We supply hobby and semi-professional builders of camera drones. We want a bare six-rotor drone frame that they fit out themselves and take to the field by car.

1. We expect to sell 300 a year at a middle price.
2. The rotors are evenly spaced, with opposite motor shafts 830 mm apart. Propellers of 15 inches (381 mm) must clear each other and the frame.
3. Flying mass is 3.0 kg. The buyer's motors, electronics, battery and payload take 1.63 kg of it.
4. Each motor pulls upward with up to 10 N.
5. The motors have M3 holes 16 and 19 mm apart across the shaft, or on a 25 mm circle. Their bells are up to 50 mm across and begin 10 mm above the mounting face. Propellers turn at least 35 mm above that face.
6. With propellers off, the frame must fold into a round case 700 mm across and 420 mm high inside, landing gear attached.
7. Arms must lock both in flight position and folded. An unlocked arm must not drop. One small hand key must do all of this.
8. Any arm must come off for repair without dismantling the hub.
9. Three circuit boards, each up to 60 mm square, need separate places: power distribution, flight controller, and receiver with compass. The first two need 30 mm of headroom.
10. The battery is up to 45 mm wide, hangs centrally and changes without tools. We need 220 mm of free height under the hub for battery and camera.
11. The footprint on the ground must be at least 340 by 440 mm.
12. Motor leads need a protected way to the hub.
13. Use is outdoors in dry weather, from short grass or hard ground.

# The design

**What the numbers demand**

Six motors give 6 × 10 = 60 N against a weight of 3.0 × 9.81 = 29 N. Full thrust is therefore about twice hover, and the 1.63 kg of equipment then pulls with about 1.63 × 60/3.0 = 33 N. The frame may weigh 1.37 kg. Neighbouring shafts of a regular hexagon lie 415 mm apart, which leaves 34 mm between 381 mm propellers.

I add one abuse case: a person of 85 kg resting full weight on the hub.

**Getting 830 mm into a 700 mm case**

1. *The arms fold downward.* The fold axis lies 112 mm from the centre and the arm reaches 334 mm beyond it. If the arms swung sideways by 90°, their tips would lie at √(112² + 334²) = 352 mm, or 704 mm across, too wide for the case. Folding down uses height that the landing gear needs anyway.

2. *The angle is 60°.* At 45° the tips would still be about 720 mm across. At 90° they would go about 19 mm below the floor. At 60° they are about 590 mm across and 35 mm above the floor. Without motors, the rings on the skid ends then set the folded size, at 2 × √(200² + 245²) = 633 mm.

**An arm that is deep where thrust bends it**

3. *Each arm is a box of two upright plates.* They are 1.5 mm thick and 35 mm apart, about 42 mm deep at the crown and 15 mm at the tip. A flat 38 × 2.5 mm strip has a second moment of 38 × 2.5³/12 = 49 mm⁴. The two windowed sides have about 10,500 mm⁴ near the crown. Carbon tubes could be lighter, but each would need a hinge fitting and a motor clamp, and the leads would have to be threaded through.

4. *Stress is low.* At 200 mm radius the moment is 10 × 215 = 2,150 N mm. With 23 mm to the outer edge this gives 2,150 × 23/10,500 = 5 MPa. The bars between windows bend locally as well; I estimate 9 MPa in all, to be tested.

5. *One long web carries the motor and the leads.* It has the bolt patterns at 415 mm and runs to the hub. Two short upper webs tie the sides under the arch. The sides drop toward the tip, so a 50 mm bell passes over them. The crown is 27 mm above the motor face, below a propeller at 35 mm. Spare slots below the seat take a second seat.

**A fold that holds, locks and stops**

6. *Upright ribs form the hinge cheeks.* A level fold axis needs an upright plate on each side of the arm. The ribs are 2.5 mm thick and 38.2 mm apart for a 38 mm arm; they spring in when screwed.

7. *Two keyed standoffs lie in each arm root.* Flatted spigots stop them from turning, so one key works the screws. The lower one is the pivot. The upper one, 28 mm away, is the lock, with two holes in each rib 60° apart.

8. *Lock force against grip.* Thrust gives 10 × 303 = 3,030 N mm at the fold. Over 28 mm that is 108 N, or 54 N per rib, ignoring help from the stop. A lock screw at 0.5 N m clamps with about 0.5/(0.2 × 0.003) = 830 N. At a friction of 0.2, one face holds 166 N.

9. *Pivot friction against weight.* A 0.15 kg motor with propeller gives 0.15 × 9.81 × 0.303 = 0.45 N m; the arm brings this to about 0.6 N m. Pivot screws at 0.3 N m clamp with about 500 N. Four rubbing faces at 2.2 mm radius give 4 × 500 × 0.2 × 0.0022 = 0.9 N m. An adhesive patch holds that setting.

10. *The middle deck is both stops.* A heel on the arm rests on it when spread, and a spur meets its underside when folded. Each stop lines up the lock holes. Thrust presses the heel onto the deck.

**Three floors for electronics, one hanger for the battery**

11. *Three decks separate the boards.* Clear heights are 36.5 mm above the lower deck, past the screw heads, and 35 mm above the middle one. The top deck takes receiver and compass, and lifts off after six screws.

12. *The saddle hangs 20 mm under the gear plate.* Straps pass through its windows. The leg heads are 52 mm apart, so a 45 mm battery fits between them. A 2 mm pad clears the screw heads.

**Legs that splay without spreading**

13. *Two box legs carry tube skids.* The skids are 490 mm long and 382 mm apart. Bare skids would hang 4 mm above hard ground, with only the feet on it, 40 mm long, and the frame could rock by about 4/225 rad, or 1°. A rubber ring flush with each skid end, 10 + 2 × 4 = 18 mm in outside diameter, therefore reaches the ground together with the feet. On a slippery floor each leg carries 14.7 N about 142 mm outside its root. Gear plate and saddle are 22.5 mm apart, so the saddle must tie the legs with 14.7 × 142/22.5 = 93 N. Three tabs per leg side enter the gear plate and two saddle tabs enter each side.

**Sheet and cutter instead of moulds**

14. *All plates are routed from sheet.* At 300 frames a year, moulds for eleven plate shapes wouldn't pay back. Routing asks for round window corners, relieved slot corners and flat parts. The arms are phenolic laminate, which is cheap, light and enough for flight stresses, but not for the abuse case. Hub, saddle and legs are therefore G10 glass-epoxy, which is about three times as strong, but heavier and harder on cutters. Carbon sheet costs more and can screen the aerials.

15. *Tabs locate and screws clamp.* Slots are wider than the sheet, with the play on the face that locates nothing. Webs are 0.1 mm wider than the standoffs beside them, so the screws pinch them.

16. *Standard lengths are bought.* These are 35 mm standoffs, 20 mm posts, 5 mm spacers, carbon tubes, rubber rings and M3 button screws with a 2 mm key. The 38.2 mm hub standoffs and the keyed lock standoffs are turned from aluminium 6061-T6 and anodised.

**Order of assembly**

- Screw the saddle posts to the gear plate. Stack spacers, lower deck and posts on six long screws, screw the top deck's posts to the middle deck from below, then screw that deck down.
- Push one rib of each pair onto the deck tabs, add its standoffs and close with the second.
- Build both legs round the saddle, slide in the skids, centre them and bond them with thin cyanoacrylate. Push a ring onto each skid end and bond it the same way.
- Enter the leg tabs in the gear plate and screw the saddle to its posts.
- Build each arm on one side plate, with a comb holding the webs upright, then close it.
- Slide the arms between the ribs; fit pivot and lock screws. Close the top deck last.

**Service**

- Two pivot and two lock screws free an arm, once its leads are unplugged.
- Acetone frees a skid, once the ring at one end is cut off. A new ring replaces it.
- Leads lie on the arm web between the sides and need a slack loop at the fold.

**Check against the brief**

1. Volume: met by routing and turning without moulds. Price: not costed; routing, bought parts and assembly must be priced before release.
2. Motor spacing: met, 830 mm. Propellers: met, 34 mm apart and 8 mm above the crown at rest; blade flex is to be tested.
3. Mass: to be weighed against the specified 1.37 kg, which leaves 1.63 kg. With every plate in phenolic I would expect about 1.20 kg. About 320 cm³ of plates in hub, saddle and legs are 0.45 g/cm³ heavier in G10, and the four rubber rings weigh 7 g, which makes 1.20 + 0.14 + 0.01 = 1.35 kg. That is only 0.02 kg under the limit. G10 sheet 0.1 mm over its thickness would add 0.59 × 0.1/2.5 = 0.02 kg and use that up. The G10 must therefore be ordered to a tighter upper limit, or the decks must get larger windows.
4. Thrust: to be tested; the calculated stress is low.
5. Motor fit: met. The sides rise 8 mm above the motor face under a 50 mm bell, which begins at 10 mm.
6. Case: met, 633 mm across in 700 mm and 373 mm high in 420 mm. With 35 mm tall motors the folded tips reach about 645 mm.
7. Locks and key: met, two screws per arm, a pair of rib holes for each position and one 2 mm key. Holding an unlocked arm: to be tested.
8. Arm removal: met, four screws.
9. Boards: met, 35 mm at the lower of the two headrooms, where 30 mm is needed. Passing a full-size board between the ribs to the lower deck is to be tested.
10. Battery: met, 52 mm of width and straps, added by the buyer, that open by hand. Free height: met, 257 mm under the saddle's screw heads and 252 mm under the leg heads, against 220 mm.
11. Footprint: met on grass and on hard ground, 382 by 490 mm for at least 340 by 440 mm.
12. Leads: met, inside the arms.
13. Dry outdoor use: met with uncoated laminate. Hard landings are to be tested.

**A hub still to be tested with a person's weight**

In the 85 kg abuse case the saddle tie carries 417 × 142/22.5 = 2.6 kN on a slippery floor, and I estimate 230 MPa at its tab notches. Phenolic would fail there, at roughly 100 MPa. G10 should bear about 300 MPa, which leaves little to spare.

The hub must therefore be tested with 85 kg of dead weight, the legs free to slide apart. This holds up release, because someone could fall. Nobody should lean on this frame until it has passed.

**Trade-offs I accept**

- Folding is slow: twelve lock screws must come out and go back in, and they can be lost. The parts list has no spares yet; they must be added.
- Play in the rib slots may let a motor rock by about 0.8 mm, an estimate. Thrust takes it up one way in flight.

design.py (build123d, millimetres) builds the pieces and their assembly, and ends with product, the parts list, where each made piece names the folder of its shop programs. Its other words: bodies: what moves as one, the first standing still; joins: how the copies of a body hold; joints: a tree, each at 0 in the pose drawn; stops: copies that meet at the end of a range; order: each copy with the way it comes from, and how far; show: about six seconds of the product at work; carries: the load of its use; yearly: how many are made in a year; spec: the ratings, loads, sizes and flows of such a product; tools: tool points with their payload.

FILE: design.py
"""830 hexacopter frame, as it is sold: without motors, electronics or battery.

Six box-truss arms fold down between the ribs of a three-deck hub, which stands on two legs with tube skids.
In every upright plate x is the radius from the hub's axis and y is the height: above the floor in the legs,
above the middle of the arm web in the arms and ribs.
"""
import math

from build123d import *


def polar(radius, angle, centre=(0, 0)):
    return centre[0] + radius * math.cos(math.radians(angle)), centre[1] + radius * math.sin(math.radians(angle))


# Sheet, tabs and slots. A tab that carries a moment is a close slip fit along its slot; what is left for the sheet's thickness
# lies on the face that locates nothing. Webs, decks and saddle are wider than the standoffs beside them, so the screws clamp them.
SHEET = "black G10 glass-epoxy"  # ordered to +-0.1 in thickness
LAMINATE = "phenolic laminate"
THIN, THICK = 1.5, 2.5
WINDOW_R = 1.5
TAB, HUB_TAB = 5, 7
PLAY, THICK_PLAY, PINCH = 0.2, 0.3, 0.1
ROW_PLAY = 0.1  # along the slots of the leg roots and the motor seat, whose tabs enter several in a row
RIB_PLAY = 0.05  # along a rib's slots, which take one tab each and keep the arm level
THIN_SLOT, THICK_SLOT = THIN + PLAY, THICK + THICK_PLAY
THIN_REACH = THIN - PLAY  # tabs end short of an arm's outer faces, where the ribs bear
TAB_R, LEAD_IN = 0.4, 0.5  # a tab's tip is rounded and chamfered to find the slot
CORNER_D, CORNER_INSET = 0.8, 0.25  # a slot's corners are drilled out, so that a square tab enters
RELIEF_R = 0.8  # notches beside a tab and in the slots of the leg roots let flat bear on flat

# M3 screws (ISO 7380) and round standoffs
SCREW_D, SCREW_PITCH, SCREW_HOLE = 3, 0.5, 3.2
HEAD_D, HEAD_H, HEAD_RIM, HEAD_TOP_D, KEY, KEY_DEPTH = 5.7, 1.65, 0.25, 2.8, 2, 1.04
SHORT_SCREW, HUB_SCREW, STACK_SCREW = 6, 8, 16
ALUMINIUM = "aluminium 6061-T6"
STANDOFF_D, END_CHAMFER = 5, 0.2
THREAD_DEPTH, CORE_D, CORE_DEPTH, DRILL_POINT, MOUTH = 7, 2.5, 8.5, 140, 0.2
CHANNEL = 35  # between the sides of an arm or a leg
ARM_WIDTH = CHANNEL + 2 * THIN
RIB_GAP = ARM_WIDTH + PLAY  # no bar spans it near the fold, so the ribs spring to the arm's true width
WEB_WIDTH, LOBE_WIDTH = CHANNEL + PINCH, RIB_GAP + PINCH
SADDLE_POST, SPACER = 20, 5

# Layout and levels
ARM_COUNT = 6
ARM_ANGLES = [360 / ARM_COUNT * k for k in range(ARM_COUNT)]
GAP_ANGLE = 180 / ARM_COUNT  # midway between two arms
LEG_ANGLES = [120, 300]
MOTOR_R = 415
SADDLE_Z = 259  # undersides, from the floor
GEAR_Z = SADDLE_Z + THICK + SADDLE_POST
LOWER_DECK_Z = GEAR_Z + THICK + SPACER
MIDDLE_DECK_Z = LOWER_DECK_Z + THICK + RIB_GAP
TOP_DECK_Z = MIDDLE_DECK_Z + THICK + CHANNEL
ARM_Z = MIDDLE_DECK_Z + THICK + THIN / 2  # middle of the arm web

# Fold: two lock standoffs are keyed into each arm's root by flatted spigots. At both, a screw from each side squeezes rib and
# arm side against the standoff's shoulder. The lower pair of screws stays in, turns with the arm, and is a friction pivot;
# the upper pair is the lock, in one of two holes in the ribs. Heel and spur stop the arm on the middle deck at those holes.
PIVOT = (112, -18)
LOCK_RADIUS, LOCK_ANGLE, FOLD = 28, 118, 60
LOCK_SPREAD = polar(LOCK_RADIUS, LOCK_ANGLE, PIVOT)
LOCK_FOLDED = polar(LOCK_RADIUS, LOCK_ANGLE - FOLD, PIVOT)
LOCK_D = 6  # 1 more than the other standoffs, for its shoulders
SPIGOT_D, SPIGOT, SPIGOT_FLAT, SPIGOT_PLAY = 5, 1.2, 2.1, 0.1  # the spigots end short of the arm's outer faces
LOCK_LENGTH = CHANNEL + 2 * SPIGOT
UNLOCK = 360 * (HUB_SCREW + 1) / SCREW_PITCH  # degrees that take a lock screw out of the rib

# Arm side
ARM_END, ARM_END_TOP, ARM_END_BOTTOM, ARM_END_R = 439, 5, -10, 3
ARM_ARCH = [(97, 13.5), (220, 27.5), (336, 16.7)]
ARM_NECK = (386, 9.7)
ARM_SCALLOPS = [(393, -13.5), (358, -12.5), (316, -17), (277, -14.8), (240, -17), (200, -14.3), (160, -18), (138, -21.5), (120, -23.4)]
HEEL = [(90, -THIN / 2), (81, -THIN / 2), (81, 3)]  # spread, it lies on the middle deck
SPUR_TIP, SPUR_LAND = 84.5, MIDDLE_DECK_Z - ARM_Z
SPUR_FOLDED = [(SPUR_TIP, -6), (SPUR_TIP, SPUR_LAND), (89, SPUR_LAND)]  # folded, it lies under that deck
SPUR_BACK, THROAT, ROOT_R = (100, -35.5), (108, -13), 5
ARM_STANDOFFS = [(163, 20.5), (212, 23), (262, 21.5), (314, 14.3), (389, 4.5), (435, -(THIN + STANDOFF_D) / 2),
                 (386, -7.5), (324, -11), (272, -10.5), (223, -10.7), (172, -11.3)]  # the one at the tip props the motor seat
SILL = 3.3  # from the middle of the web to the windows above and below it
ARM_WINDOWS = [
    [(222, 21.2), (237, 20.3), (235.7, 24), (221, 24.6)],
    [(239.8, 20), (257.5, 18), (255.5, 22.8), (238.3, 23.8)],
    [(268.5, 16.6), (288, 14.6), (286, 20.4), (266.5, 22.2)],
    [(292.5, 14.2), (309.5, 12.6), (307.5, 17.5), (290.5, 19.9)],
    [(135, SILL), (164, SILL), (161, 13.3), (135, 8.5)],
    [(173, SILL), (191, SILL), (188, 16), (169, 14.3)],
    [(194.5, SILL), (211, SILL), (208, 17), (191.5, 16.3)],
    [(222, SILL), (241.5, SILL), (238.5, 14.7), (218.5, 16.7)],
    [(245, SILL), (262.5, SILL), (260, 12.4), (242, 14.3)],
    [(272.5, SILL), (291.5, SILL), (289.5, 9.3), (270.5, 11.2)],
    [(295, SILL), (312.5, SILL), (311, 7), (293, 8.8)],
    [(325, SILL), (343, SILL), (340, 12), (320, 15.3)],
    [(347.5, SILL), (365, SILL), (363, 8.8), (344.5, 11.3)],
    [(368.5, SILL), (383, SILL), (382.5, 7), (367, 8.4)],
    [(123, -19), (142, -17), (127, -8)],
    [(131, -SILL), (165, -SILL), (168, -12.7), (152, -15)],
    [(174.5, -SILL), (191, -SILL), (192, -11.2), (177.5, -12)],
    [(194, -SILL), (213, -SILL), (217, -11.6), (195, -11.2)],
    [(226, -SILL), (242, -SILL), (239.5, -13.3), (228.5, -12.5)],
    [(245.5, -SILL), (264, -SILL), (267, -11.4), (243, -13)],
    [(276, -SILL), (293, -SILL), (291.5, -11.6), (278, -11.3)],
    [(296.5, -SILL), (314, -SILL), (318.5, -13.3), (294.5, -11.8)],
    [(327.5, -SILL), (344, -SILL), (343, -9.2), (330, -10.8)],
    [(347, -SILL), (379, -SILL), (380.5, -8.7), (346.5, -8.5)],
]
SPARE_SLOTS = [(394, -6.7), (427, -6.7)]  # the second level of the double motor mount

# Arm web, which ends in the motor seat
RAIL, SPINE, BAR = 3, 3, 5
WEB_ROOT, NOSE_START, NOSE_END = 86, 438, 446
WEB_BARS = [*range(145, 346, 25), 365]
LADDER_TABS, SEAT_TABS = [96, 116, *WEB_BARS], [397, 430]
ROOT_WINDOW, POINTED_WINDOW = (89, 98), (117, 132)
SEAT_START, SEAT_END, SEAT_SLANT = 400, 430, 6
MOTOR_BORE = 9.5
MOTOR_ACROSS, MOTOR_ALONG, MOTOR_CIRCLE = 16, 19, 25  # outrunner bolt patterns, M3 on 16 x 19 and on 25

# Upper webs: two flat ladders under the arch, each from its start at its slope
UPPER_RAIL, UPPER_SPINE, BRACE = 5, 5, 2.5
INNER_WEB_START, INNER_WEB_SLOPE, INNER_WEB_BARS = (129.5, 14), 5.5, [5.5, 23.5, 46, 71]
OUTER_WEB_START, OUTER_WEB_SLOPE, OUTER_WEB_BARS = (219, 19.2), -6, [5.5, 31, 56, 88]

# Hub rib
HORN_END = 56.5
RIB_TOP = [(HORN_END, 40.3), (100, 32.5), (146, 5)]  # each edge runs to a corner, which is then rounded
RIB_BOTTOM = [(111, -34), (84, -48.6)]
RIB_LOWER_HORN = [(72, -48.6), (72, -37.5)]
RIB_LOWER_BAY = [(90, -28.5), (108, -9.5)]
RIB_TONGUE = [(69, -6.5), (69, 1.5)]
RIB_UPPER_BAY = [(104, 13), (79, 24.5), (HORN_END, 29)]
RIB_NOSE_R, RIB_BAY_R, RIB_CORNER_R = 23, 5, 2
RIB_STANDOFFS = [(68, 31.5), (96.5, 27), (87, LOWER_DECK_Z + THICK + STANDOFF_D / 2 - ARM_Z)]  # the last lies on the lower deck
RIB_EYE, RIB_EYE_WIDTH = [(108.5, 5.5), (112.5, 0.5), (113.5, -5)], 4.5

# Decks
POST_R, EAR_POST_R, EAR_R = 80, 60, 6
DECK_R, DECK_LOBE, DECK_TAB_R, DECK_BORE, DECK_CORNER_R = 61, 88, 78, 5, 1.5
DECK_STAR_WINDOW = [(7, 0), (29, -12), (29, 12)]
DECK_RING_WINDOW = [(34, 3.5), (53, 3.5), (49, 23), (32, 13.5)]
DECK_LOBE_WINDOW = [(60, 3.5), (73, 3.5), (73, 13), (60, 13)]
TOP_R = round(math.hypot(HORN_END, RIB_GAP / 2) - PLAY / 2, 1)  # the top deck lifts out between the ribs' horns
TOP_LOBE = 69
TOP_STAR_WINDOW = [(9, 0), (26, -9.5), (30, 0), (26, 9.5)]
TOP_ARM_WINDOW = [(37, -6.5), (52, -12), (57, 0), (52, 12), (37, 6.5)]
TOP_GAP_WINDOW = [(38, -4.5), (53, -8), (53, 8), (38, 4.5)]

# Gear plate and saddle; x runs from leg to leg
GEAR_LOBE, GEAR_HALF, GEAR_SHOULDER, GEAR_TIP_HALF, GEAR_BLEND = 88, 25, 73, 15, 10
GEAR_TIP_WINDOW = [(60, -11), (75, 0), (60, 11)]
GEAR_ROOT_WINDOW = [(41, -10), (54, -10), (54, 10), (41, 10)]
SADDLE_POSTS = [(44, 0), (0, 35), (-44, 0), (0, -35)]
SADDLE_WAIST, SADDLE_EAR, SADDLE_BORE = 24, 45, 9
SADDLE_END, SADDLE_TABS = 60, [41, 53]  # the saddle ties the legs together, by two tabs in each leg side
SADDLE_EAR_R, SADDLE_CORNER_R = 10, 1.5
SADDLE_STAR_WINDOW = [(9, 0), (25, -9), (25, 9)]
SADDLE_END_WINDOW = [(28, 2.5), (38, 2.5), (38, 11.5), (28, 11.5)]

# Leg side, leg web and skid
SKID_D, SKID_WALL, SKID_LENGTH, SKID_R, EYE_R = 10, 1, 490, 191, 9
RING_D, RING_LENGTH = 2 * EYE_R, 8  # rubber rings bring the skids' ends down to hard ground, level with the feet
RING_Z = (SKID_LENGTH - RING_LENGTH) / 2
SKID_CENTRE = (SKID_R, EYE_R)
LEG_HEAD_IN, LEG_HEAD_OUT, LEG_HEAD_BOTTOM = 26, 72, 252.5
LEG_BACK = (146, 160)
LEG_SCALLOPS = [(44, LEG_HEAD_BOTTOM), (73, 218), (90, 181), (118, 141), (137.5, 99), (163.5, 57)]
EYE_TANGENTS = (196, 18)  # where the inner and the outer edge meet the eye, degrees
LEG_TOP_TABS = [36, 49, 62]
LEG_STANDOFFS = [(33, 270), (87.5, 251), (61, 244.5), (95.5, 182.5), (140.5, 160), (159.5, 112), (142, 100.5), (183, 23)]
LEG_WINDOWS = [
    [(69, 255), (75, 261), (84, 247), (77.5, 239)],
    [(82.5, 230), (93, 241.5), (103.5, 224.5), (92, 212.5)],
    [(93.5, 210.5), (105, 222.5), (113, 208), (101.5, 196)],
    [(106.5, 186), (118, 199.5), (128, 181.5), (115.5, 169.5)],
    [(117, 167.3), (129.3, 179), (136.5, 165), (125, 152)],
    [(130, 142.5), (141, 154.5), (149.5, 136), (139.5, 125)],
    [(141, 122.5), (151, 133.5), (158, 117.5), (149, 107.5)],
    [(153.5, 98.5), (161, 106), (168.5, 86.5), (163, 81)],
    [(164.3, 78.7), (169.5, 83.7), (176.5, 66), (172.5, 63)],
    [(174.3, 60.5), (177.7, 62.5), (184.5, 47), (181.5, 45.5)],
]
LEG_WEB_START, LEG_SPLAY, LEG_WEB_LENGTH = (54.5, 275), 28, 286
LEG_WEB_BARS = [49, 88.5, 121.5, 153, 197, 234.5]
LEG_WEB_TABS = [10, *LEG_WEB_BARS, 277]
LEG_WEB_FIRST, LEG_WEB_LAST = 19, 273  # where its windows begin and end


def flipped(points):
    return [(x, -y) for x, y in points]


def unfolded(points):
    """Where points of a folded arm lie when it is spread."""
    return [tuple(Vector(PIVOT) + (Vector(p) - Vector(PIVOT)).rotate(Axis.Z, FOLD))[:2] for p in points]


def along(start, slope, stations):
    """Places on a sloping line, each turned along it."""
    return [Location(polar(s, slope, start), slope) for s in stations]


def corners_at(sketch, *points):
    return [sketch.vertices().sort_by_distance(p)[0] for p in points]


def windows(*outlines):
    """Windows with round corners, one for each list of corner points."""
    with BuildSketch() as sketch:
        for corners in outlines:
            with BuildLine():
                FilletPolyline(*corners, radius=WINDOW_R, close=True)
            make_face()
    return sketch.sketch


def window_pairs(*outlines):
    """The same, with their mirror images across the x axis."""
    return windows(*outlines, *map(flipped, outlines))


def ladder_window(start, end, rail=RAIL, spine=SPINE, slant=0):
    """The corners of one opening between a web's spine and its rail."""
    inner, outer = spine / 2, WEB_WIDTH / 2 - rail
    return [(start, inner), (end, inner), (end - slant, outer), (start, outer)]


def slot(length, width):
    """A square-ended slot with drilled corners."""
    with BuildSketch() as sketch:
        Rectangle(length, width)
        with GridLocations(length - 2 * CORNER_INSET, width - 2 * CORNER_INSET, 2, 2):
            Circle(CORNER_D / 2)
    return sketch.sketch


def root_slot():
    """A slot of a leg's root. Its corners are notched sideways, so that the tab bears on the whole of each end."""
    length = HUB_TAB + ROW_PLAY
    with BuildSketch() as sketch:
        Rectangle(length, THICK_SLOT)
        with GridLocations(length - 2 * RELIEF_R, THICK_SLOT, 2, 2):
            Circle(RELIEF_R)
    return sketch.sketch


def spigot_hole():
    """The D-shaped hole that keeps a lock standoff from turning."""
    with BuildSketch() as sketch:
        Circle((SPIGOT_D + SPIGOT_PLAY) / 2)
        split(bisect_by=Plane.XZ.offset(-SPIGOT_FLAT - SPIGOT_PLAY / 2))
        fillet(sketch.vertices().group_by(Axis.Y)[-1], RELIEF_R)
    return sketch.sketch


def lead_in(length, sheet):
    """The wedge that chamfers the top of an edge which lies along x and faces +y."""
    with BuildPart() as wedge:
        with BuildSketch(Plane.YZ):
            Polygon((0, sheet - LEAD_IN), (0, sheet), (-LEAD_IN, sheet), align=None)
        extrude(amount=length / 2, both=True)
    return wedge.part


def tabs(stations, length, width, reach):
    """Tabs on both edges of a strip along x, each standing out by reach."""
    with BuildSketch() as sketch:
        with Locations([(x, side * width / 2) for x in stations for side in (1, -1)]):
            RectangleRounded(length, 2 * reach, TAB_R)
    return sketch.sketch


def tab_tips(stations, width, reach):
    """The tips of those tabs, each with its +y outward."""
    return [Pos(x, 0) * Rot(0, 0, turn) * Pos(0, width / 2 + reach) for x in stations for turn in (0, 180)]


def reliefs(stations, length, width):
    """The notches beside those tabs."""
    with BuildSketch() as sketch:
        with Locations([(x, 0) for x in stations]):
            with GridLocations(length + 2 * RELIEF_R, width, 2, 2):
                Circle(RELIEF_R)
    return sketch.sketch


def make_arm_side():
    with BuildPart() as side:
        with BuildSketch() as outline:
            with BuildLine():
                arch = ThreePointArc(*ARM_ARCH)
                TangentArc(ARM_ARCH[-1], ARM_NECK, tangent=arch % 1)
                Polyline(ARM_NECK, (ARM_END, ARM_END_TOP), (ARM_END, ARM_END_BOTTOM), ARM_SCALLOPS[0])
                for k in range(0, len(ARM_SCALLOPS) - 1, 2):
                    ThreePointArc(*ARM_SCALLOPS[k:k + 3])
                Polyline(ARM_SCALLOPS[-1], SPUR_BACK, *unfolded(SPUR_FOLDED), THROAT, *HEEL, ARM_ARCH[0])
            make_face()
            fillet(outline.vertices().group_by(Axis.X)[-1], ARM_END_R)
            fillet(corners_at(outline, ARM_SCALLOPS[-1], SPUR_BACK, THROAT), ROOT_R)
        extrude(amount=THIN)
        with Locations(Location(HEEL[-1], 90)):  # leads the arm in between its ribs
            add(lead_in(2 * math.dist(*HEEL[1:]), THIN), mode=Mode.SUBTRACT)
        extrude(windows(*ARM_WINDOWS), amount=THIN, dir=(0, 0, 1), mode=Mode.SUBTRACT)
        with BuildSketch():
            with Locations(*[(x, -PLAY / 2) for x in SEAT_TABS], *SPARE_SLOTS):  # thrust bears on the slots' upper edges
                add(slot(TAB + ROW_PLAY, THIN_SLOT))
            with Locations(*[(x, -PLAY / 2) for x in LADDER_TABS],
                           *along(INNER_WEB_START, INNER_WEB_SLOPE, INNER_WEB_BARS),
                           *along(OUTER_WEB_START, OUTER_WEB_SLOPE, OUTER_WEB_BARS)):
                add(slot(TAB + PLAY, THIN_SLOT))
            with Locations(PIVOT, LOCK_SPREAD):
                add(spigot_hole())
        extrude(amount=THIN, dir=(0, 0, 1), mode=Mode.SUBTRACT)
        with Locations(ARM_STANDOFFS):
            Hole(SCREW_HOLE / 2)
    return side.part


def make_arm_web():
    half, inner, outer = WEB_WIDTH / 2, SPINE / 2, WEB_WIDTH / 2 - RAIL
    stations = LADDER_TABS + SEAT_TABS
    with BuildPart() as web:
        with BuildSketch():
            with BuildLine():
                Polyline((NOSE_START, half), (WEB_ROOT, half), (WEB_ROOT, -half), (NOSE_START, -half))
                nose = ThreePointArc((NOSE_START, -half), (NOSE_END, 0), (NOSE_START, half))
            make_face()
            add(tabs(stations, TAB, WEB_WIDTH, THIN_REACH))
            add(reliefs(stations, TAB, WEB_WIDTH), mode=Mode.SUBTRACT)
        extrude(amount=THIN)
        with Locations(tab_tips(stations, WEB_WIDTH, THIN_REACH)):
            add(lead_in(TAB, THIN), mode=Mode.SUBTRACT)
        first_bar = WEB_BARS[0] - BAR / 2
        ladder = window_pairs(
            ladder_window(*ROOT_WINDOW),
            [(POINTED_WINDOW[0], inner), (first_bar, inner), (first_bar, outer), (POINTED_WINDOW[1], outer)],
            *[ladder_window(a + BAR / 2, b - BAR / 2) for a, b in zip(WEB_BARS, WEB_BARS[1:])],
            ladder_window(WEB_BARS[-1] + BAR / 2, SEAT_START, slant=SEAT_SLANT))
        extrude(ladder, amount=THIN, dir=(0, 0, 1), mode=Mode.SUBTRACT)
        with BuildSketch() as nose_windows:
            Polygon((SEAT_END, inner), (NOSE_END, inner), (NOSE_END, half), (SEAT_END + SEAT_SLANT, half), align=None)
            with Locations(nose.arc_center):
                Circle(nose.radius - RAIL, mode=Mode.INTERSECT)
            fillet(nose_windows.vertices(), WINDOW_R)
            mirror(about=Plane.XZ)
        extrude(amount=THIN, dir=(0, 0, 1), mode=Mode.SUBTRACT)
        with Locations((MOTOR_R, 0)):
            Hole(MOTOR_BORE / 2)
            with GridLocations(MOTOR_ALONG, 0, 2, 1):
                Hole(SCREW_HOLE / 2)
            with GridLocations(0, MOTOR_ACROSS, 1, 2):
                Hole(SCREW_HOLE / 2)
            with Locations([polar(MOTOR_CIRCLE / 2, a) for a in (45, 90, 135, 225, 270, 315)]):
                Hole(SCREW_HOLE / 2)
    return web.part


def upper_web(bars, braced_at):
    """A short ladder; the bay at its end toward the arm's crown has diagonal braces."""
    bays = [ladder_window(a + BAR / 2, b - BAR / 2, UPPER_RAIL, UPPER_SPINE) for a, b in zip(bars, bars[1:])]
    (start, inner), (end, _), (_, outer), _ = bays.pop(braced_at)
    crown, far = (start, end) if braced_at == 0 else (end, start)
    step = math.copysign(BRACE * math.hypot(end - start, outer - inner) / (outer - inner) / 2, far - crown)
    rise = abs(step) * (outer - inner) / (end - start)
    bays += [[(crown + step, inner), (far, inner), (far, outer - rise)], [(crown, inner + rise), (far - step, outer), (crown, outer)]]
    with BuildPart() as web:
        with BuildSketch():
            Rectangle(bars[0] + bars[-1], WEB_WIDTH, align=(Align.MIN, Align.CENTER))
            add(tabs(bars, TAB, WEB_WIDTH, THIN_REACH))
            add(reliefs(bars, TAB, WEB_WIDTH), mode=Mode.SUBTRACT)
        extrude(amount=THIN)
        with Locations(tab_tips(bars, WEB_WIDTH, THIN_REACH)):
            add(lead_in(TAB, THIN), mode=Mode.SUBTRACT)
        extrude(window_pairs(*bays), amount=THIN, dir=(0, 0, 1), mode=Mode.SUBTRACT)
    return web.part


def make_inner_web():
    return upper_web(INNER_WEB_BARS, braced_at=-1)


def make_outer_web():
    return upper_web(OUTER_WEB_BARS, braced_at=0)


def make_hub_rib():
    with BuildPart() as rib:
        with BuildSketch() as outline:
            with BuildLine():
                ThreePointArc(*RIB_TOP)
                ThreePointArc(RIB_TOP[-1], *RIB_BOTTOM)
                Polyline(RIB_BOTTOM[-1], *RIB_LOWER_HORN)
                ThreePointArc(RIB_LOWER_HORN[-1], *RIB_LOWER_BAY)
                Polyline(RIB_LOWER_BAY[-1], *RIB_TONGUE, RIB_UPPER_BAY[0])
                ThreePointArc(*RIB_UPPER_BAY)
                Line(RIB_UPPER_BAY[-1], RIB_TOP[0])
            make_face()
            fillet(corners_at(outline, RIB_TOP[-1], RIB_BOTTOM[-1]), RIB_NOSE_R)
            fillet(corners_at(outline, RIB_LOWER_BAY[-1], RIB_UPPER_BAY[0]), RIB_BAY_R)
            fillet(corners_at(outline, *RIB_LOWER_HORN, *RIB_TONGUE, RIB_UPPER_BAY[-1], RIB_TOP[0]), RIB_CORNER_R)
        extrude(amount=THICK)
        with BuildSketch():
            with BuildLine(mode=Mode.PRIVATE):
                eye = ThreePointArc(*RIB_EYE)
            SlotArc(eye, RIB_EYE_WIDTH)
            # Between its slots the rib is as high as the decks' posts, whatever the decks' thickness.
            with Locations([(DECK_TAB_R, z - ARM_Z) for z in (LOWER_DECK_Z + THICK - THICK_SLOT / 2, MIDDLE_DECK_Z + THICK_SLOT / 2)]):
                add(slot(HUB_TAB + RIB_PLAY, THICK_SLOT))
        extrude(amount=THICK, dir=(0, 0, 1), mode=Mode.SUBTRACT)
        with Locations(*RIB_STANDOFFS, PIVOT, LOCK_SPREAD, LOCK_FOLDED):
            Hole(SCREW_HOLE / 2)
    return rib.part


def deck_outline(radius, lobe, lobe_width):
    """A disc with a lobe between each pair of ribs, and an ear for a post in each gap."""
    with BuildSketch() as sketch:
        Circle(radius)
        with PolarLocations(0, ARM_COUNT):
            Rectangle(lobe, lobe_width, align=(Align.MIN, Align.CENTER))
        with PolarLocations(EAR_POST_R, ARM_COUNT, GAP_ANGLE):
            Circle(EAR_R)
        fillet(sketch.vertices(), DECK_CORNER_R)
    return sketch.sketch


def make_deck():
    with BuildPart() as deck:
        with BuildSketch():
            add(deck_outline(DECK_R, DECK_LOBE, LOBE_WIDTH))
            with PolarLocations(0, ARM_COUNT):
                add(tabs([DECK_TAB_R], HUB_TAB, LOBE_WIDTH, THICK))
                add(reliefs([DECK_TAB_R], HUB_TAB, LOBE_WIDTH), mode=Mode.SUBTRACT)
        extrude(amount=THICK)
        with PolarLocations(0, ARM_COUNT), Locations(tab_tips([DECK_TAB_R], LOBE_WIDTH, THICK)):
            add(lead_in(HUB_TAB, THICK), mode=Mode.SUBTRACT)
        with BuildSketch():
            with PolarLocations(0, ARM_COUNT, GAP_ANGLE):
                add(windows(DECK_STAR_WINDOW))
                add(window_pairs(DECK_RING_WINDOW))
            with PolarLocations(0, ARM_COUNT):
                add(window_pairs(DECK_LOBE_WINDOW))
        extrude(amount=THICK, dir=(0, 0, 1), mode=Mode.SUBTRACT)
        Hole(DECK_BORE / 2)
        with PolarLocations(POST_R, ARM_COUNT):
            Hole(SCREW_HOLE / 2)
        with PolarLocations(EAR_POST_R, ARM_COUNT, GAP_ANGLE):
            Hole(SCREW_HOLE / 2)
    return deck.part


def make_top_deck():
    with BuildPart() as deck:
        extrude(deck_outline(TOP_R, TOP_LOBE, CHANNEL), amount=THICK)
        with BuildSketch():
            with PolarLocations(0, ARM_COUNT, GAP_ANGLE):
                add(windows(TOP_STAR_WINDOW, TOP_GAP_WINDOW))
            with PolarLocations(0, ARM_COUNT):
                add(windows(TOP_ARM_WINDOW))
        extrude(amount=THICK, dir=(0, 0, 1), mode=Mode.SUBTRACT)
        with PolarLocations(EAR_POST_R, ARM_COUNT, GAP_ANGLE):
            Hole(SCREW_HOLE / 2)
    return deck.part


def make_gear_plate():
    lobe = [(GEAR_SHOULDER, GEAR_HALF), (GEAR_LOBE, GEAR_TIP_HALF)]
    with BuildPart() as plate:
        with BuildSketch() as outline:
            with PolarLocations(0, ARM_COUNT):
                Polygon((0, -GEAR_HALF), *flipped(lobe), *lobe[::-1], (0, GEAR_HALF), align=None)
            fillet(outline.vertices(), GEAR_BLEND)
        extrude(amount=THICK)
        with BuildSketch():
            with PolarLocations(0, ARM_COUNT, GAP_ANGLE):
                add(windows(DECK_STAR_WINDOW))
            with PolarLocations(0, ARM_COUNT):
                add(windows(GEAR_TIP_WINDOW))
            with Locations([Rot(0, 0, a) for a in ARM_ANGLES if a % 180]):
                add(windows(GEAR_ROOT_WINDOW))
            for tab_r in LEG_TOP_TABS:
                with GridLocations(2 * tab_r, CHANNEL + THICK, 2, 2):
                    add(root_slot())
        extrude(amount=THICK, dir=(0, 0, 1), mode=Mode.SUBTRACT)
        Hole(DECK_BORE / 2)
        with PolarLocations(POST_R, ARM_COUNT):
            Hole(SCREW_HOLE / 2)
        with Locations(SADDLE_POSTS):
            Hole(SCREW_HOLE / 2)
    return plate.part


def make_saddle():
    stations = [side * x for x in SADDLE_TABS for side in (1, -1)]
    ear = [(SADDLE_WAIST, SADDLE_WAIST), (0, SADDLE_EAR), (-SADDLE_WAIST, SADDLE_WAIST)]
    with BuildPart() as saddle:
        with BuildSketch() as outline:
            Polygon(*ear, *flipped(ear[::-1]), align=None)
            fillet(outline.vertices(), SADDLE_EAR_R)
            RectangleRounded(2 * SADDLE_END, WEB_WIDTH, SADDLE_CORNER_R)
            ear_roots = [(a * SADDLE_WAIST, b * WEB_WIDTH / 2) for a in (1, -1) for b in (1, -1)]
            fillet(corners_at(outline, *ear_roots), SADDLE_CORNER_R)
            add(tabs(stations, HUB_TAB, WEB_WIDTH, THICK))
            add(reliefs(stations, HUB_TAB, WEB_WIDTH), mode=Mode.SUBTRACT)
        extrude(amount=THICK, dir=(0, 0, 1))
        with Locations(tab_tips(stations, WEB_WIDTH, THICK)):
            add(lead_in(HUB_TAB, THICK), mode=Mode.SUBTRACT)
        with BuildSketch():
            with PolarLocations(0, ARM_COUNT, GAP_ANGLE):
                add(windows(SADDLE_STAR_WINDOW))
            with PolarLocations(0, 2):
                add(window_pairs(SADDLE_END_WINDOW))
        extrude(amount=THICK, dir=(0, 0, 1), mode=Mode.SUBTRACT)
        Hole(SADDLE_BORE / 2)
        with Locations(SADDLE_POSTS):
            Hole(SCREW_HOLE / 2)
    return saddle.part


def make_leg_side():
    eye_in, eye_out = (polar(EYE_R, a, SKID_CENTRE) for a in EYE_TANGENTS)
    inner_edge = [*LEG_SCALLOPS, eye_in]
    with BuildPart() as side:
        with BuildSketch():
            with BuildLine():
                Polyline((LEG_HEAD_OUT, GEAR_Z), (LEG_HEAD_IN, GEAR_Z), (LEG_HEAD_IN, LEG_HEAD_BOTTOM), inner_edge[0])
                for k in (0, 2, 4):
                    ThreePointArc(*inner_edge[k:k + 3])
                ThreePointArc(eye_in, (SKID_R, 0), eye_out)
                ThreePointArc(eye_out, LEG_BACK, (LEG_HEAD_OUT, GEAR_Z))
            make_face()
            with Locations([(x, GEAR_Z) for x in LEG_TOP_TABS]):
                RectangleRounded(HUB_TAB, 2 * THICK, TAB_R)
                with GridLocations(HUB_TAB + 2 * RELIEF_R, 0, 2, 1):
                    Circle(RELIEF_R, mode=Mode.SUBTRACT)
        extrude(amount=THICK, dir=(0, 0, 1))
        with Locations([(x, GEAR_Z + THICK) for x in LEG_TOP_TABS]):
            add(lead_in(HUB_TAB, THICK), mode=Mode.SUBTRACT)
        extrude(windows(*LEG_WINDOWS), amount=THICK, dir=(0, 0, 1), mode=Mode.SUBTRACT)
        with BuildSketch():
            with Locations(along(LEG_WEB_START, LEG_SPLAY - 90, LEG_WEB_TABS)):
                add(slot(TAB + PLAY, THIN_SLOT))
            # Above these slots the head is higher than the saddle's posts, so the saddle's screws clamp it to the gear plate.
            with Locations([(x, GEAR_Z - SADDLE_POST - PINCH / 2 - THICK_SLOT / 2) for x in SADDLE_TABS]):
                add(root_slot())
        extrude(amount=THICK, mode=Mode.SUBTRACT)
        with Locations(LEG_STANDOFFS):
            Hole(SCREW_HOLE / 2)
        with Locations((*SKID_CENTRE, THICK)):
            CounterSinkHole((SKID_D + PLAY) / 2, (SKID_D + PLAY) / 2 + LEAD_IN, counter_sink_angle=90)
    return side.part


def make_leg_web():
    starts = [LEG_WEB_FIRST, *[x + BAR / 2 for x in LEG_WEB_BARS]]
    bays = [ladder_window(start, bar - BAR / 2) for start, bar in zip(starts, LEG_WEB_BARS)]
    with BuildPart() as web:
        with BuildSketch():
            Rectangle(LEG_WEB_LENGTH, WEB_WIDTH, align=(Align.MIN, Align.CENTER))
            add(tabs(LEG_WEB_TABS, TAB, WEB_WIDTH, THICK))
            add(reliefs(LEG_WEB_TABS, TAB, WEB_WIDTH), mode=Mode.SUBTRACT)
        extrude(amount=THIN)
        with Locations(tab_tips(LEG_WEB_TABS, WEB_WIDTH, THICK)):
            add(lead_in(TAB, THIN), mode=Mode.SUBTRACT)
        ladder = window_pairs(*bays, ladder_window(starts[-1], LEG_WEB_LAST, slant=SEAT_SLANT))
        extrude(ladder, amount=THIN, dir=(0, 0, 1), mode=Mode.SUBTRACT)
    return web.part


def standoff(length, diameter=STANDOFF_D, spigot=0):
    """Round bar along z from 0, tapped M3 at both ends, which may be turned down to spigots with a flat toward +y."""
    tip = CORE_D / 2 / math.tan(math.radians(DRILL_POINT / 2))
    with BuildPart() as bar:
        Cylinder(diameter / 2, length, align=(Align.CENTER, Align.CENTER, Align.MIN))
        if spigot:
            with BuildSketch(Plane.XY, Plane.XY.offset(length - spigot)):
                Circle(diameter / 2)
                Circle(SPIGOT_D / 2, mode=Mode.SUBTRACT)
            extrude(amount=spigot, mode=Mode.SUBTRACT)
        rims = bar.edges().filter_by(GeomType.CIRCLE).group_by(Axis.Z)
        chamfer(rims[0] + rims[-1], END_CHAMFER)
        if spigot:
            with Locations([(0, SPIGOT_FLAT, z) for z in (0, length - spigot)]):
                Box(diameter, diameter, spigot, align=(Align.CENTER, Align.MIN, Align.MIN), mode=Mode.SUBTRACT)
        for end in (Plane.XY, Plane(origin=(0, 0, length), x_dir=(1, 0, 0), z_dir=(0, 0, -1))):
            with BuildSketch(Plane(origin=end.origin, x_dir=end.x_dir, z_dir=-end.y_dir)):
                Polygon((0, 0), (SCREW_D / 2 + MOUTH, 0), (SCREW_D / 2, MOUTH), (SCREW_D / 2, THREAD_DEPTH),
                        (CORE_D / 2, THREAD_DEPTH), (CORE_D / 2, CORE_DEPTH), (0, CORE_DEPTH + tip), align=None)
            revolve(axis=Axis.Z, mode=Mode.SUBTRACT)
    return bar.part


def make_standoff():
    return standoff(CHANNEL)


def make_hub_standoff():
    return standoff(RIB_GAP)


def make_lock_standoff():
    return standoff(LOCK_LENGTH, LOCK_D, SPIGOT)


def make_saddle_post():
    return standoff(SADDLE_POST)


def make_spacer():
    with BuildPart() as spacer:
        Cylinder(STANDOFF_D / 2, SPACER, align=(Align.CENTER, Align.CENTER, Align.MIN))
        Hole(SCREW_HOLE / 2)
    return spacer.part


def make_skid():
    with BuildPart() as skid:
        with BuildSketch():
            Circle(SKID_D / 2)
            Circle(SKID_D / 2 - SKID_WALL, mode=Mode.SUBTRACT)
        extrude(amount=SKID_LENGTH / 2, both=True)
        chamfer(skid.edges().filter_by(GeomType.CIRCLE).group_by(SortBy.RADIUS)[-1], END_CHAMFER)
    return skid.part


def make_skid_ring():
    with BuildPart() as ring:
        Cylinder(RING_D / 2, RING_LENGTH)
        Hole(SKID_D / 2)
    return ring.part


def make_screw(length):
    """ISO 7380 M3 button head; the shank points to -z."""
    with BuildPart() as screw:
        with BuildSketch(Plane.XZ):
            with BuildLine():
                Polyline((HEAD_TOP_D / 2, HEAD_H), (0, HEAD_H), (0, -length), (SCREW_D / 2, -length),
                         (SCREW_D / 2, 0), (HEAD_D / 2, 0), (HEAD_D / 2, HEAD_RIM))
                RadiusArc((HEAD_D / 2, HEAD_RIM), (HEAD_TOP_D / 2, HEAD_H), -HEAD_D / 2)
            make_face()
        revolve(axis=Axis.Z)
        with BuildSketch(Plane.XY.offset(HEAD_H)):
            RegularPolygon(KEY / 2, 6, major_radius=False)
        extrude(amount=-KEY_DEPTH, mode=Mode.SUBTRACT)
    return screw.part


# Places. A limb's frame has x outward, y up and z across the limb.
ARMS = [Rot(0, 0, a) * Pos(0, 0, ARM_Z) * Rot(90, 0, 0) for a in ARM_ANGLES]
LEGS = [Rot(0, 0, a) * Rot(90, 0, 0) for a in LEG_ANGLES]
GEAR = Rot(0, 0, LEG_ANGLES[0])
POSTS = [polar(POST_R, a) for a in ARM_ANGLES]
EAR_POSTS = [polar(EAR_POST_R, a + GAP_ANGLE) for a in ARM_ANGLES]
HEAD_DOWN = Rot(180, 0, 0)


def plate_pairs(limbs, gap, sheet):
    return [limb * Pos(0, 0, z) for limb in limbs for z in (-gap / 2 - sheet, gap / 2)]


def web_places(limbs, start, slope):
    return [limb * Location(start, slope) * Rot(-90, 0, 0) * Pos(0, 0, -THIN / 2) for limb in limbs]


def standoff_places(limbs, points, length):
    return [limb * Pos(x, y, -length / 2) for limb in limbs for x, y in points]


def screw_places(limbs, points, width):
    """For each limb: the screws of its first side, then those of its second."""
    return [limb * Pos(x, y) * turn * Pos(0, 0, width / 2) for limb in limbs for turn in (HEAD_DOWN, Rot()) for x, y in points]

if __name__ == "__main__":
    arm_side, arm_web, inner_web, outer_web = make_arm_side(), make_arm_web(), make_inner_web(), make_outer_web()
    rib, deck, leg_side, leg_web = make_hub_rib(), make_deck(), make_leg_side(), make_leg_web()
    skid, skid_ring = make_skid(), make_skid_ring()
    bar, hub_bar, lock_bar, post, spacer = make_standoff(), make_hub_standoff(), make_lock_standoff(), make_saddle_post(), make_spacer()
    short_screw, hub_screw, stack_screw = make_screw(SHORT_SCREW), make_screw(HUB_SCREW), make_screw(STACK_SCREW)
    assembly = Compound(children=[
        GEAR * Pos(0, 0, GEAR_Z) * make_gear_plate(),  # Gear plate-1
        GEAR * Pos(0, 0, SADDLE_Z) * make_saddle(),  # Saddle-1
        *[Pos(0, 0, z) * deck for z in (LOWER_DECK_Z, MIDDLE_DECK_Z)],  # Deck
        Pos(0, 0, TOP_DECK_Z) * make_top_deck(),  # Top deck-1
        *[place * rib for place in plate_pairs(ARMS, RIB_GAP, THICK)],  # Hub rib
        *[place * arm_side for place in plate_pairs(ARMS, CHANNEL, THIN)],  # Arm side
        *[place * arm_web for place in web_places(ARMS, (0, 0), 0)],  # Arm web
        *[place * inner_web for place in web_places(ARMS, INNER_WEB_START, INNER_WEB_SLOPE)],  # Inner web
        *[place * outer_web for place in web_places(ARMS, OUTER_WEB_START, OUTER_WEB_SLOPE)],  # Outer web
        *[place * leg_side for place in plate_pairs(LEGS, CHANNEL, THICK)],  # Leg side
        *[place * leg_web for place in web_places(LEGS, LEG_WEB_START, LEG_SPLAY - 90)],  # Leg web
        *[leg * Pos(SKID_CENTRE) * skid for leg in LEGS],  # Skid
        *[leg * Pos(*SKID_CENTRE, z) * skid_ring for leg in LEGS for z in (-RING_Z, RING_Z)],  # Skid ring
        *[place * bar for place in standoff_places(ARMS, ARM_STANDOFFS, CHANNEL)],  # Standoff
        *[place * bar for place in standoff_places(LEGS, LEG_STANDOFFS, CHANNEL)],  # Standoff
        *[Pos(x, y, MIDDLE_DECK_Z + THICK) * bar for x, y in EAR_POSTS],  # Standoff
        *[place * hub_bar for place in standoff_places(ARMS, RIB_STANDOFFS, RIB_GAP)],  # Hub standoff
        *[Pos(x, y, LOWER_DECK_Z + THICK) * hub_bar for x, y in POSTS],  # Hub standoff
        *[place * lock_bar for place in standoff_places(ARMS, [LOCK_SPREAD, PIVOT], LOCK_LENGTH)],  # Lock standoff
        *[GEAR * Pos(x, y, SADDLE_Z + THICK) * post for x, y in SADDLE_POSTS],  # Saddle post
        *[Pos(x, y, GEAR_Z + THICK) * spacer for x, y in POSTS],  # Spacer
        *[place * short_screw for place in screw_places(ARMS, ARM_STANDOFFS, ARM_WIDTH)],  # Arm screw
        *[place * hub_screw for place in screw_places(ARMS, [LOCK_SPREAD], RIB_GAP + 2 * THICK)],  # Lock screw
        *[place * hub_screw for place in screw_places(ARMS, [PIVOT], RIB_GAP + 2 * THICK)],  # Pivot screw
        *[place * hub_screw for place in screw_places(ARMS, RIB_STANDOFFS, RIB_GAP + 2 * THICK)],  # Screw
        *[place * hub_screw for place in screw_places(LEGS, LEG_STANDOFFS, CHANNEL + 2 * THICK)],  # Screw
        *[Pos(x, y, MIDDLE_DECK_Z + THICK) * hub_screw for x, y in POSTS],  # Screw
        *[Pos(x, y, MIDDLE_DECK_Z) * HEAD_DOWN * hub_screw for x, y in EAR_POSTS],  # Screw
        *[Pos(x, y, TOP_DECK_Z + THICK) * hub_screw for x, y in EAR_POSTS],  # Screw
        *[GEAR * Pos(x, y, GEAR_Z + THICK) * hub_screw for x, y in SADDLE_POSTS],  # Screw
        *[GEAR * Pos(x, y, SADDLE_Z) * HEAD_DOWN * hub_screw for x, y in SADDLE_POSTS],  # Screw
        *[Pos(x, y, GEAR_Z) * HEAD_DOWN * stack_screw for x, y in POSTS],  # Stack screw
    ])


def lots(name, *counts):
    """The names of a piece's copies, in runs of those lengths."""
    numbers = iter(range(1, sum(counts) + 1))
    return [[f"{name}-{next(numbers)}" for _ in range(count)] for count in counts]


def share(names, parts, k):
    return names[k * len(names) // parts:(k + 1) * len(names) // parts]


def way(limb, *direction):
    """A direction in a limb's frame, as it lies in the product."""
    return list((limb * Pos(direction)).position - limb.position)


def point(limb, *place):
    return list((limb * Pos(place)).position)


def put(names, direction, travel):
    return {"put": names, "from": direction, "travel": travel}


def one_by_one(bars, direction, travel, screws, screw_direction):
    """One hand holds each standoff to the plate while the other drives its screw."""
    return [step for bar, screw in zip(bars, screws) for step in (put([bar], direction, travel), put([screw], screw_direction, SCREW_WAY))]


UP, DOWN = [0, 0, 1], [0, 0, -1]
SCREW_WAY, TAB_WAY = HUB_SCREW + 2, THICK + 0.5
LEG_COUNT, SADDLE_COUNT = len(LEGS), len(SADDLE_POSTS)
arm_bars, leg_bars, ear_posts = lots("Standoff", ARM_COUNT * len(ARM_STANDOFFS), LEG_COUNT * len(LEG_STANDOFFS), ARM_COUNT)
rib_bars, deck_posts = lots("Hub standoff", ARM_COUNT * len(RIB_STANDOFFS), ARM_COUNT)
rib_screws, leg_screws, post_screws, under_ear_screws, top_screws, gear_screws, saddle_screws = lots(
    "Screw", 2 * len(rib_bars), 2 * len(leg_bars), *3 * [ARM_COUNT], *2 * [SADDLE_COUNT])
arm_screws = lots("Arm screw", *2 * ARM_COUNT * [len(ARM_STANDOFFS)])
ribs, arm_sides, lock_bars, lock_screws, pivot_screws = (
    lots(name, *ARM_COUNT * [2]) for name in ("Hub rib", "Arm side", "Lock standoff", "Lock screw", "Pivot screw"))

bodies, joints, stops, rib_steps, arm_steps, locks = {"frame": ["Gear plate-1"]}, [], [], [], [], []
for k, arm in enumerate(ARMS):
    n, outward, sides = k + 1, way(arm, 1, 0, 0), [way(arm, 0, 0, -1), way(arm, 0, 0, 1)]
    bars, webs = share(arm_bars, ARM_COUNT, k), [f"{web} web-{n}" for web in ("Arm", "Inner", "Outer")]
    own_locks = [f"lock {n}{letter}" for letter in "ab"]
    locks += own_locks
    bodies[f"arm {n}"] = [*arm_sides[k], *webs, *bars, *lock_bars[k], *pivot_screws[k], *arm_screws[2 * k], *arm_screws[2 * k + 1]]
    joints.append({"name": f"fold {n}", "type": "hinge", "on": "frame", "moves": f"arm {n}", "at": point(arm, *PIVOT, 0), "axis": sides[0],
                   "range": [0, FOLD], "after": dict.fromkeys(own_locks, UNLOCK), "holds_by": [pivot_screws[k][0], ribs[k][0]]})
    stops += [{"joint": f"fold {n}", "at": angle, "between": [arm_sides[k][0], "Deck-2"]} for angle in (0, FOLD)]
    for lock, screw, side in zip(own_locks, lock_screws[k], sides):
        bodies[lock] = [screw]
        joints.append({"name": lock, "type": "screw", "on": f"arm {n}", "moves": lock, "at": point(arm, *LOCK_SPREAD, 0), "axis": side,
                       "pitch": SCREW_PITCH, "range": [0, UNLOCK], "comes_out": True})
    first_rib, second_rib = ({"put": [rib_name], "path": [[TAB_WAY * v for v in side], [DECK_LOBE * v for v in outward]]}
                             for rib_name, side in zip(ribs[k], sides))
    rib_steps += [
        first_rib,
        *one_by_one(share(rib_bars, ARM_COUNT, k), outward, DECK_LOBE, share(rib_screws, 2 * ARM_COUNT, 2 * k), sides[0]),
        second_rib,
        put(share(rib_screws, 2 * ARM_COUNT, 2 * k + 1), sides[1], SCREW_WAY)]
    arm_steps += [
        {"group": f"arm {n}", "steps": [
            {"put": arm_sides[k][:1]},
            *one_by_one(bars, sides[1], SCREW_WAY, arm_screws[2 * k], sides[0]),
            put([*webs, *lock_bars[k]], sides[1], ARM_WIDTH + SCREW_WAY),  # a comb in the arm's jig keeps the webs upright
            put(arm_sides[k][1:], sides[1], SCREW_WAY),
            put(arm_screws[2 * k + 1], sides[1], SCREW_WAY)]},
        put([f"@arm {n}"], outward, DECK_LOBE),
        *[put([pivot_screws[k][j], lock_screws[k][j]], sides[j], SCREW_WAY) for j in (0, 1)]]

# The legs face each other, so the first side of one lies in a plane with the second side of the other.
NEAR, FAR = way(LEGS[0], 0, 0, -1), way(LEGS[0], 0, 0, 1)
near_screws, far_screws = (share(leg_screws, 4, a) + share(leg_screws, 4, b) for a, b in ((0, 3), (1, 2)))
order = [
    {"put": ["Gear plate-1"]},
    *one_by_one(*lots("Saddle post", SADDLE_COUNT), DOWN, SCREW_WAY, gear_screws, UP),
    # The stack screws stand in the hub's jig, as pilots for spacers, deck and posts.
    put(*lots("Stack screw", ARM_COUNT), DOWN, STACK_SCREW + SADDLE_POST),
    put(*lots("Spacer", ARM_COUNT), UP, STACK_SCREW),
    put(["Deck-1"], UP, SCREW_WAY),
    put(deck_posts, UP, SCREW_WAY),
    {"group": "middle deck", "steps": [{"put": ["Deck-2"]}, *one_by_one(ear_posts, UP, SCREW_WAY, under_ear_screws, DOWN)]},
    put(["@middle deck"], UP, SCREW_WAY),
    put(post_screws, UP, CHANNEL + SCREW_WAY),
    *rib_steps,
    {"group": "landing gear", "steps": [
        {"put": ["Saddle-1"]},
        put(["Leg side-1", "Leg side-4"], NEAR, CHANNEL),
        *one_by_one(leg_bars, FAR, 2 * CHANNEL, near_screws, NEAR),
        put(["Leg web-1", "Leg web-2"], FAR, 2 * CHANNEL),
        put(["Leg side-2", "Leg side-3"], FAR, CHANNEL),
        put(far_screws, FAR, CHANNEL),
        *[put([f"Skid-{k + 1}"], way(leg, 0, 0, 1), SKID_LENGTH / 2 + CHANNEL) for k, leg in enumerate(LEGS)],
        *[put([f"Skid ring-{2 * k + j}"], way(leg, 0, 0, side), RING_LENGTH + 2)
          for k, leg in enumerate(LEGS) for j, side in ((1, -1), (2, 1))]]},
    put(["@landing gear"], DOWN, 2 * SADDLE_POST),
    put(saddle_screws, DOWN, SCREW_WAY),
    *arm_steps,
    put(["Top deck-1"], UP, SCREW_WAY),
    put(top_screws, UP, SCREW_WAY),
]

FRAME_GRAMS, FLYING_GRAMS, STATIC_KG = 1370, 3000, 85
THRUST = 10  # newtons on each motor seat, twice those of a hover
GRAVITY = 9.81
PAYLOAD_KG = (FLYING_GRAMS - FRAME_GRAMS) / 1000
folds = [f"fold {k + 1}" for k in range(ARM_COUNT)]
ARM_PLATES = ["Arm side", "Arm web", "Inner web", "Outer web"]
BODY_PLATES = ["Hub rib", "Deck", "Top deck", "Gear plate", "Saddle", "Leg side", "Leg web"]  # these bear the person in the abuse case, which is still to be tested
TURNED = ["Hub standoff", "Lock standoff"]
STOCK_STANDOFFS = {"Standoff": CHANNEL, "Saddle post": SADDLE_POST}
BLACK, GOLD = "#2a2a2d plastic", "#eea21c anodised aluminium"
SKID_GRAMS, RING_GRAMS = 21, 1.7
# Screws are tightened to 0.5 N m with thread locker; the lock screws have a soft, reusable locking coat instead.
# The pivot screws come with their adhesive and are set to 0.3 N m, which holds an arm with its motor at any angle
SCREWS = {"Arm screw": SHORT_SCREW, "Lock screw": HUB_SCREW, "Screw": HUB_SCREW, "Stack screw": STACK_SCREW}


def made(name, material, finish):
    return {"folder": name.lower().replace(" ", "_"), "material": material, "finish": finish}


def stock_standoff(length):
    threads = [{"male": False, "d": SCREW_D, "pitch": SCREW_PITCH, "from": [0, 0, mouth], "to": [0, 0, floor]}
               for mouth, floor in ((0, THREAD_DEPTH), (length, length - THREAD_DEPTH))]
    return {"bought": f"aluminium round standoff M{SCREW_D} x {length}, female-female, outside {STANDOFF_D}",
            "material": ALUMINIUM, "finish": GOLD, "threads": threads}


# The frame is sold bare, so it has no drives, supply or cables. A buyer's motor leads run along the arm webs to the decks.
product = {
    "name": "830 hexacopter frame",
    "yearly": 300,
    "pieces": {
        **{name: made(name, LAMINATE, BLACK) for name in ARM_PLATES},
        **{name: made(name, SHEET, BLACK) for name in BODY_PLATES},
        **{name: made(name, ALUMINIUM, GOLD) for name in TURNED},
        **{name: stock_standoff(length) for name, length in STOCK_STANDOFFS.items()},
        "Spacer": {"bought": f"aluminium round spacer M{SCREW_D} x {SPACER}, plain, outside {STANDOFF_D}", "material": ALUMINIUM, "finish": GOLD},
        "Skid": {"bought": f"carbon fibre tube {SKID_D} x {SKID_D - 2 * SKID_WALL} x {SKID_LENGTH}, roll-wrapped",
                 "material": "carbon fibre", "finish": BLACK, "grams": SKID_GRAMS},
        "Skid ring": {"bought": f"nitrile rubber ring, bore {SKID_D}, outside {RING_D}, length {RING_LENGTH}",
                      "material": "rubber", "finish": BLACK, "grams": RING_GRAMS},
        **{name: {"bought": f"ISO7380 M3x{length}", "finish": "blackened steel"} for name, length in SCREWS.items()},
        "Pivot screw": {"bought": f"ISO7380 M3x{HUB_SCREW} with thread-locking adhesive patch", "finish": "blackened steel",
                        "threads": [{"male": True, "d": SCREW_D, "pitch": SCREW_PITCH, "from": [0, 0, 0], "to": [0, 0, -HUB_SCREW]}]},
    },
    "bodies": bodies,
    # Each skid is centred by a gauge; thin cyanoacrylate is then wicked into its eyes, and acetone frees it for a change.
    # The rings at its ends are bonded the same way; one is cut off before the skid is drawn out.
    "joins": [[f"Skid-{k // 2 + 1}", f"{name}-{k + 1}", "glue"] for name in ("Leg side", "Skid ring") for k in range(2 * LEG_COUNT)],
    "joints": joints,
    "stops": stops,
    "order": order,
    "show": [
        {"move": dict.fromkeys(locks, UNLOCK), "seconds": 0.6},
        {"move": dict.fromkeys(folds, FOLD), "seconds": 1.8},
        {"move": dict.fromkeys(locks, 0), "seconds": 0.6},
        {"move": dict.fromkeys(locks, UNLOCK), "seconds": 0.6},
        {"move": dict.fromkeys(folds, 0), "seconds": 1.8},
        {"move": dict.fromkeys(locks, 0), "seconds": 0.6},
    ],
    "tools": [{"on": "Saddle-1", "at": [0, 0, SADDLE_Z], "payload_kg": PAYLOAD_KG}],
    "carries": [
        {"on": ["Saddle-1"], "newtons": GRAVITY * PAYLOAD_KG},
        {"on": [rib_name for pair in ribs for rib_name in pair], "newtons": GRAVITY * STATIC_KG},
    ],
    "spec": {
        "grams": FRAME_GRAMS,
        "loads": [{"on": f"Arm web-{k + 1}", "newtons": THRUST, "way": UP, "at": point(arm, MOTOR_R, 0, 0)} for k, arm in enumerate(ARMS)],
    },
}
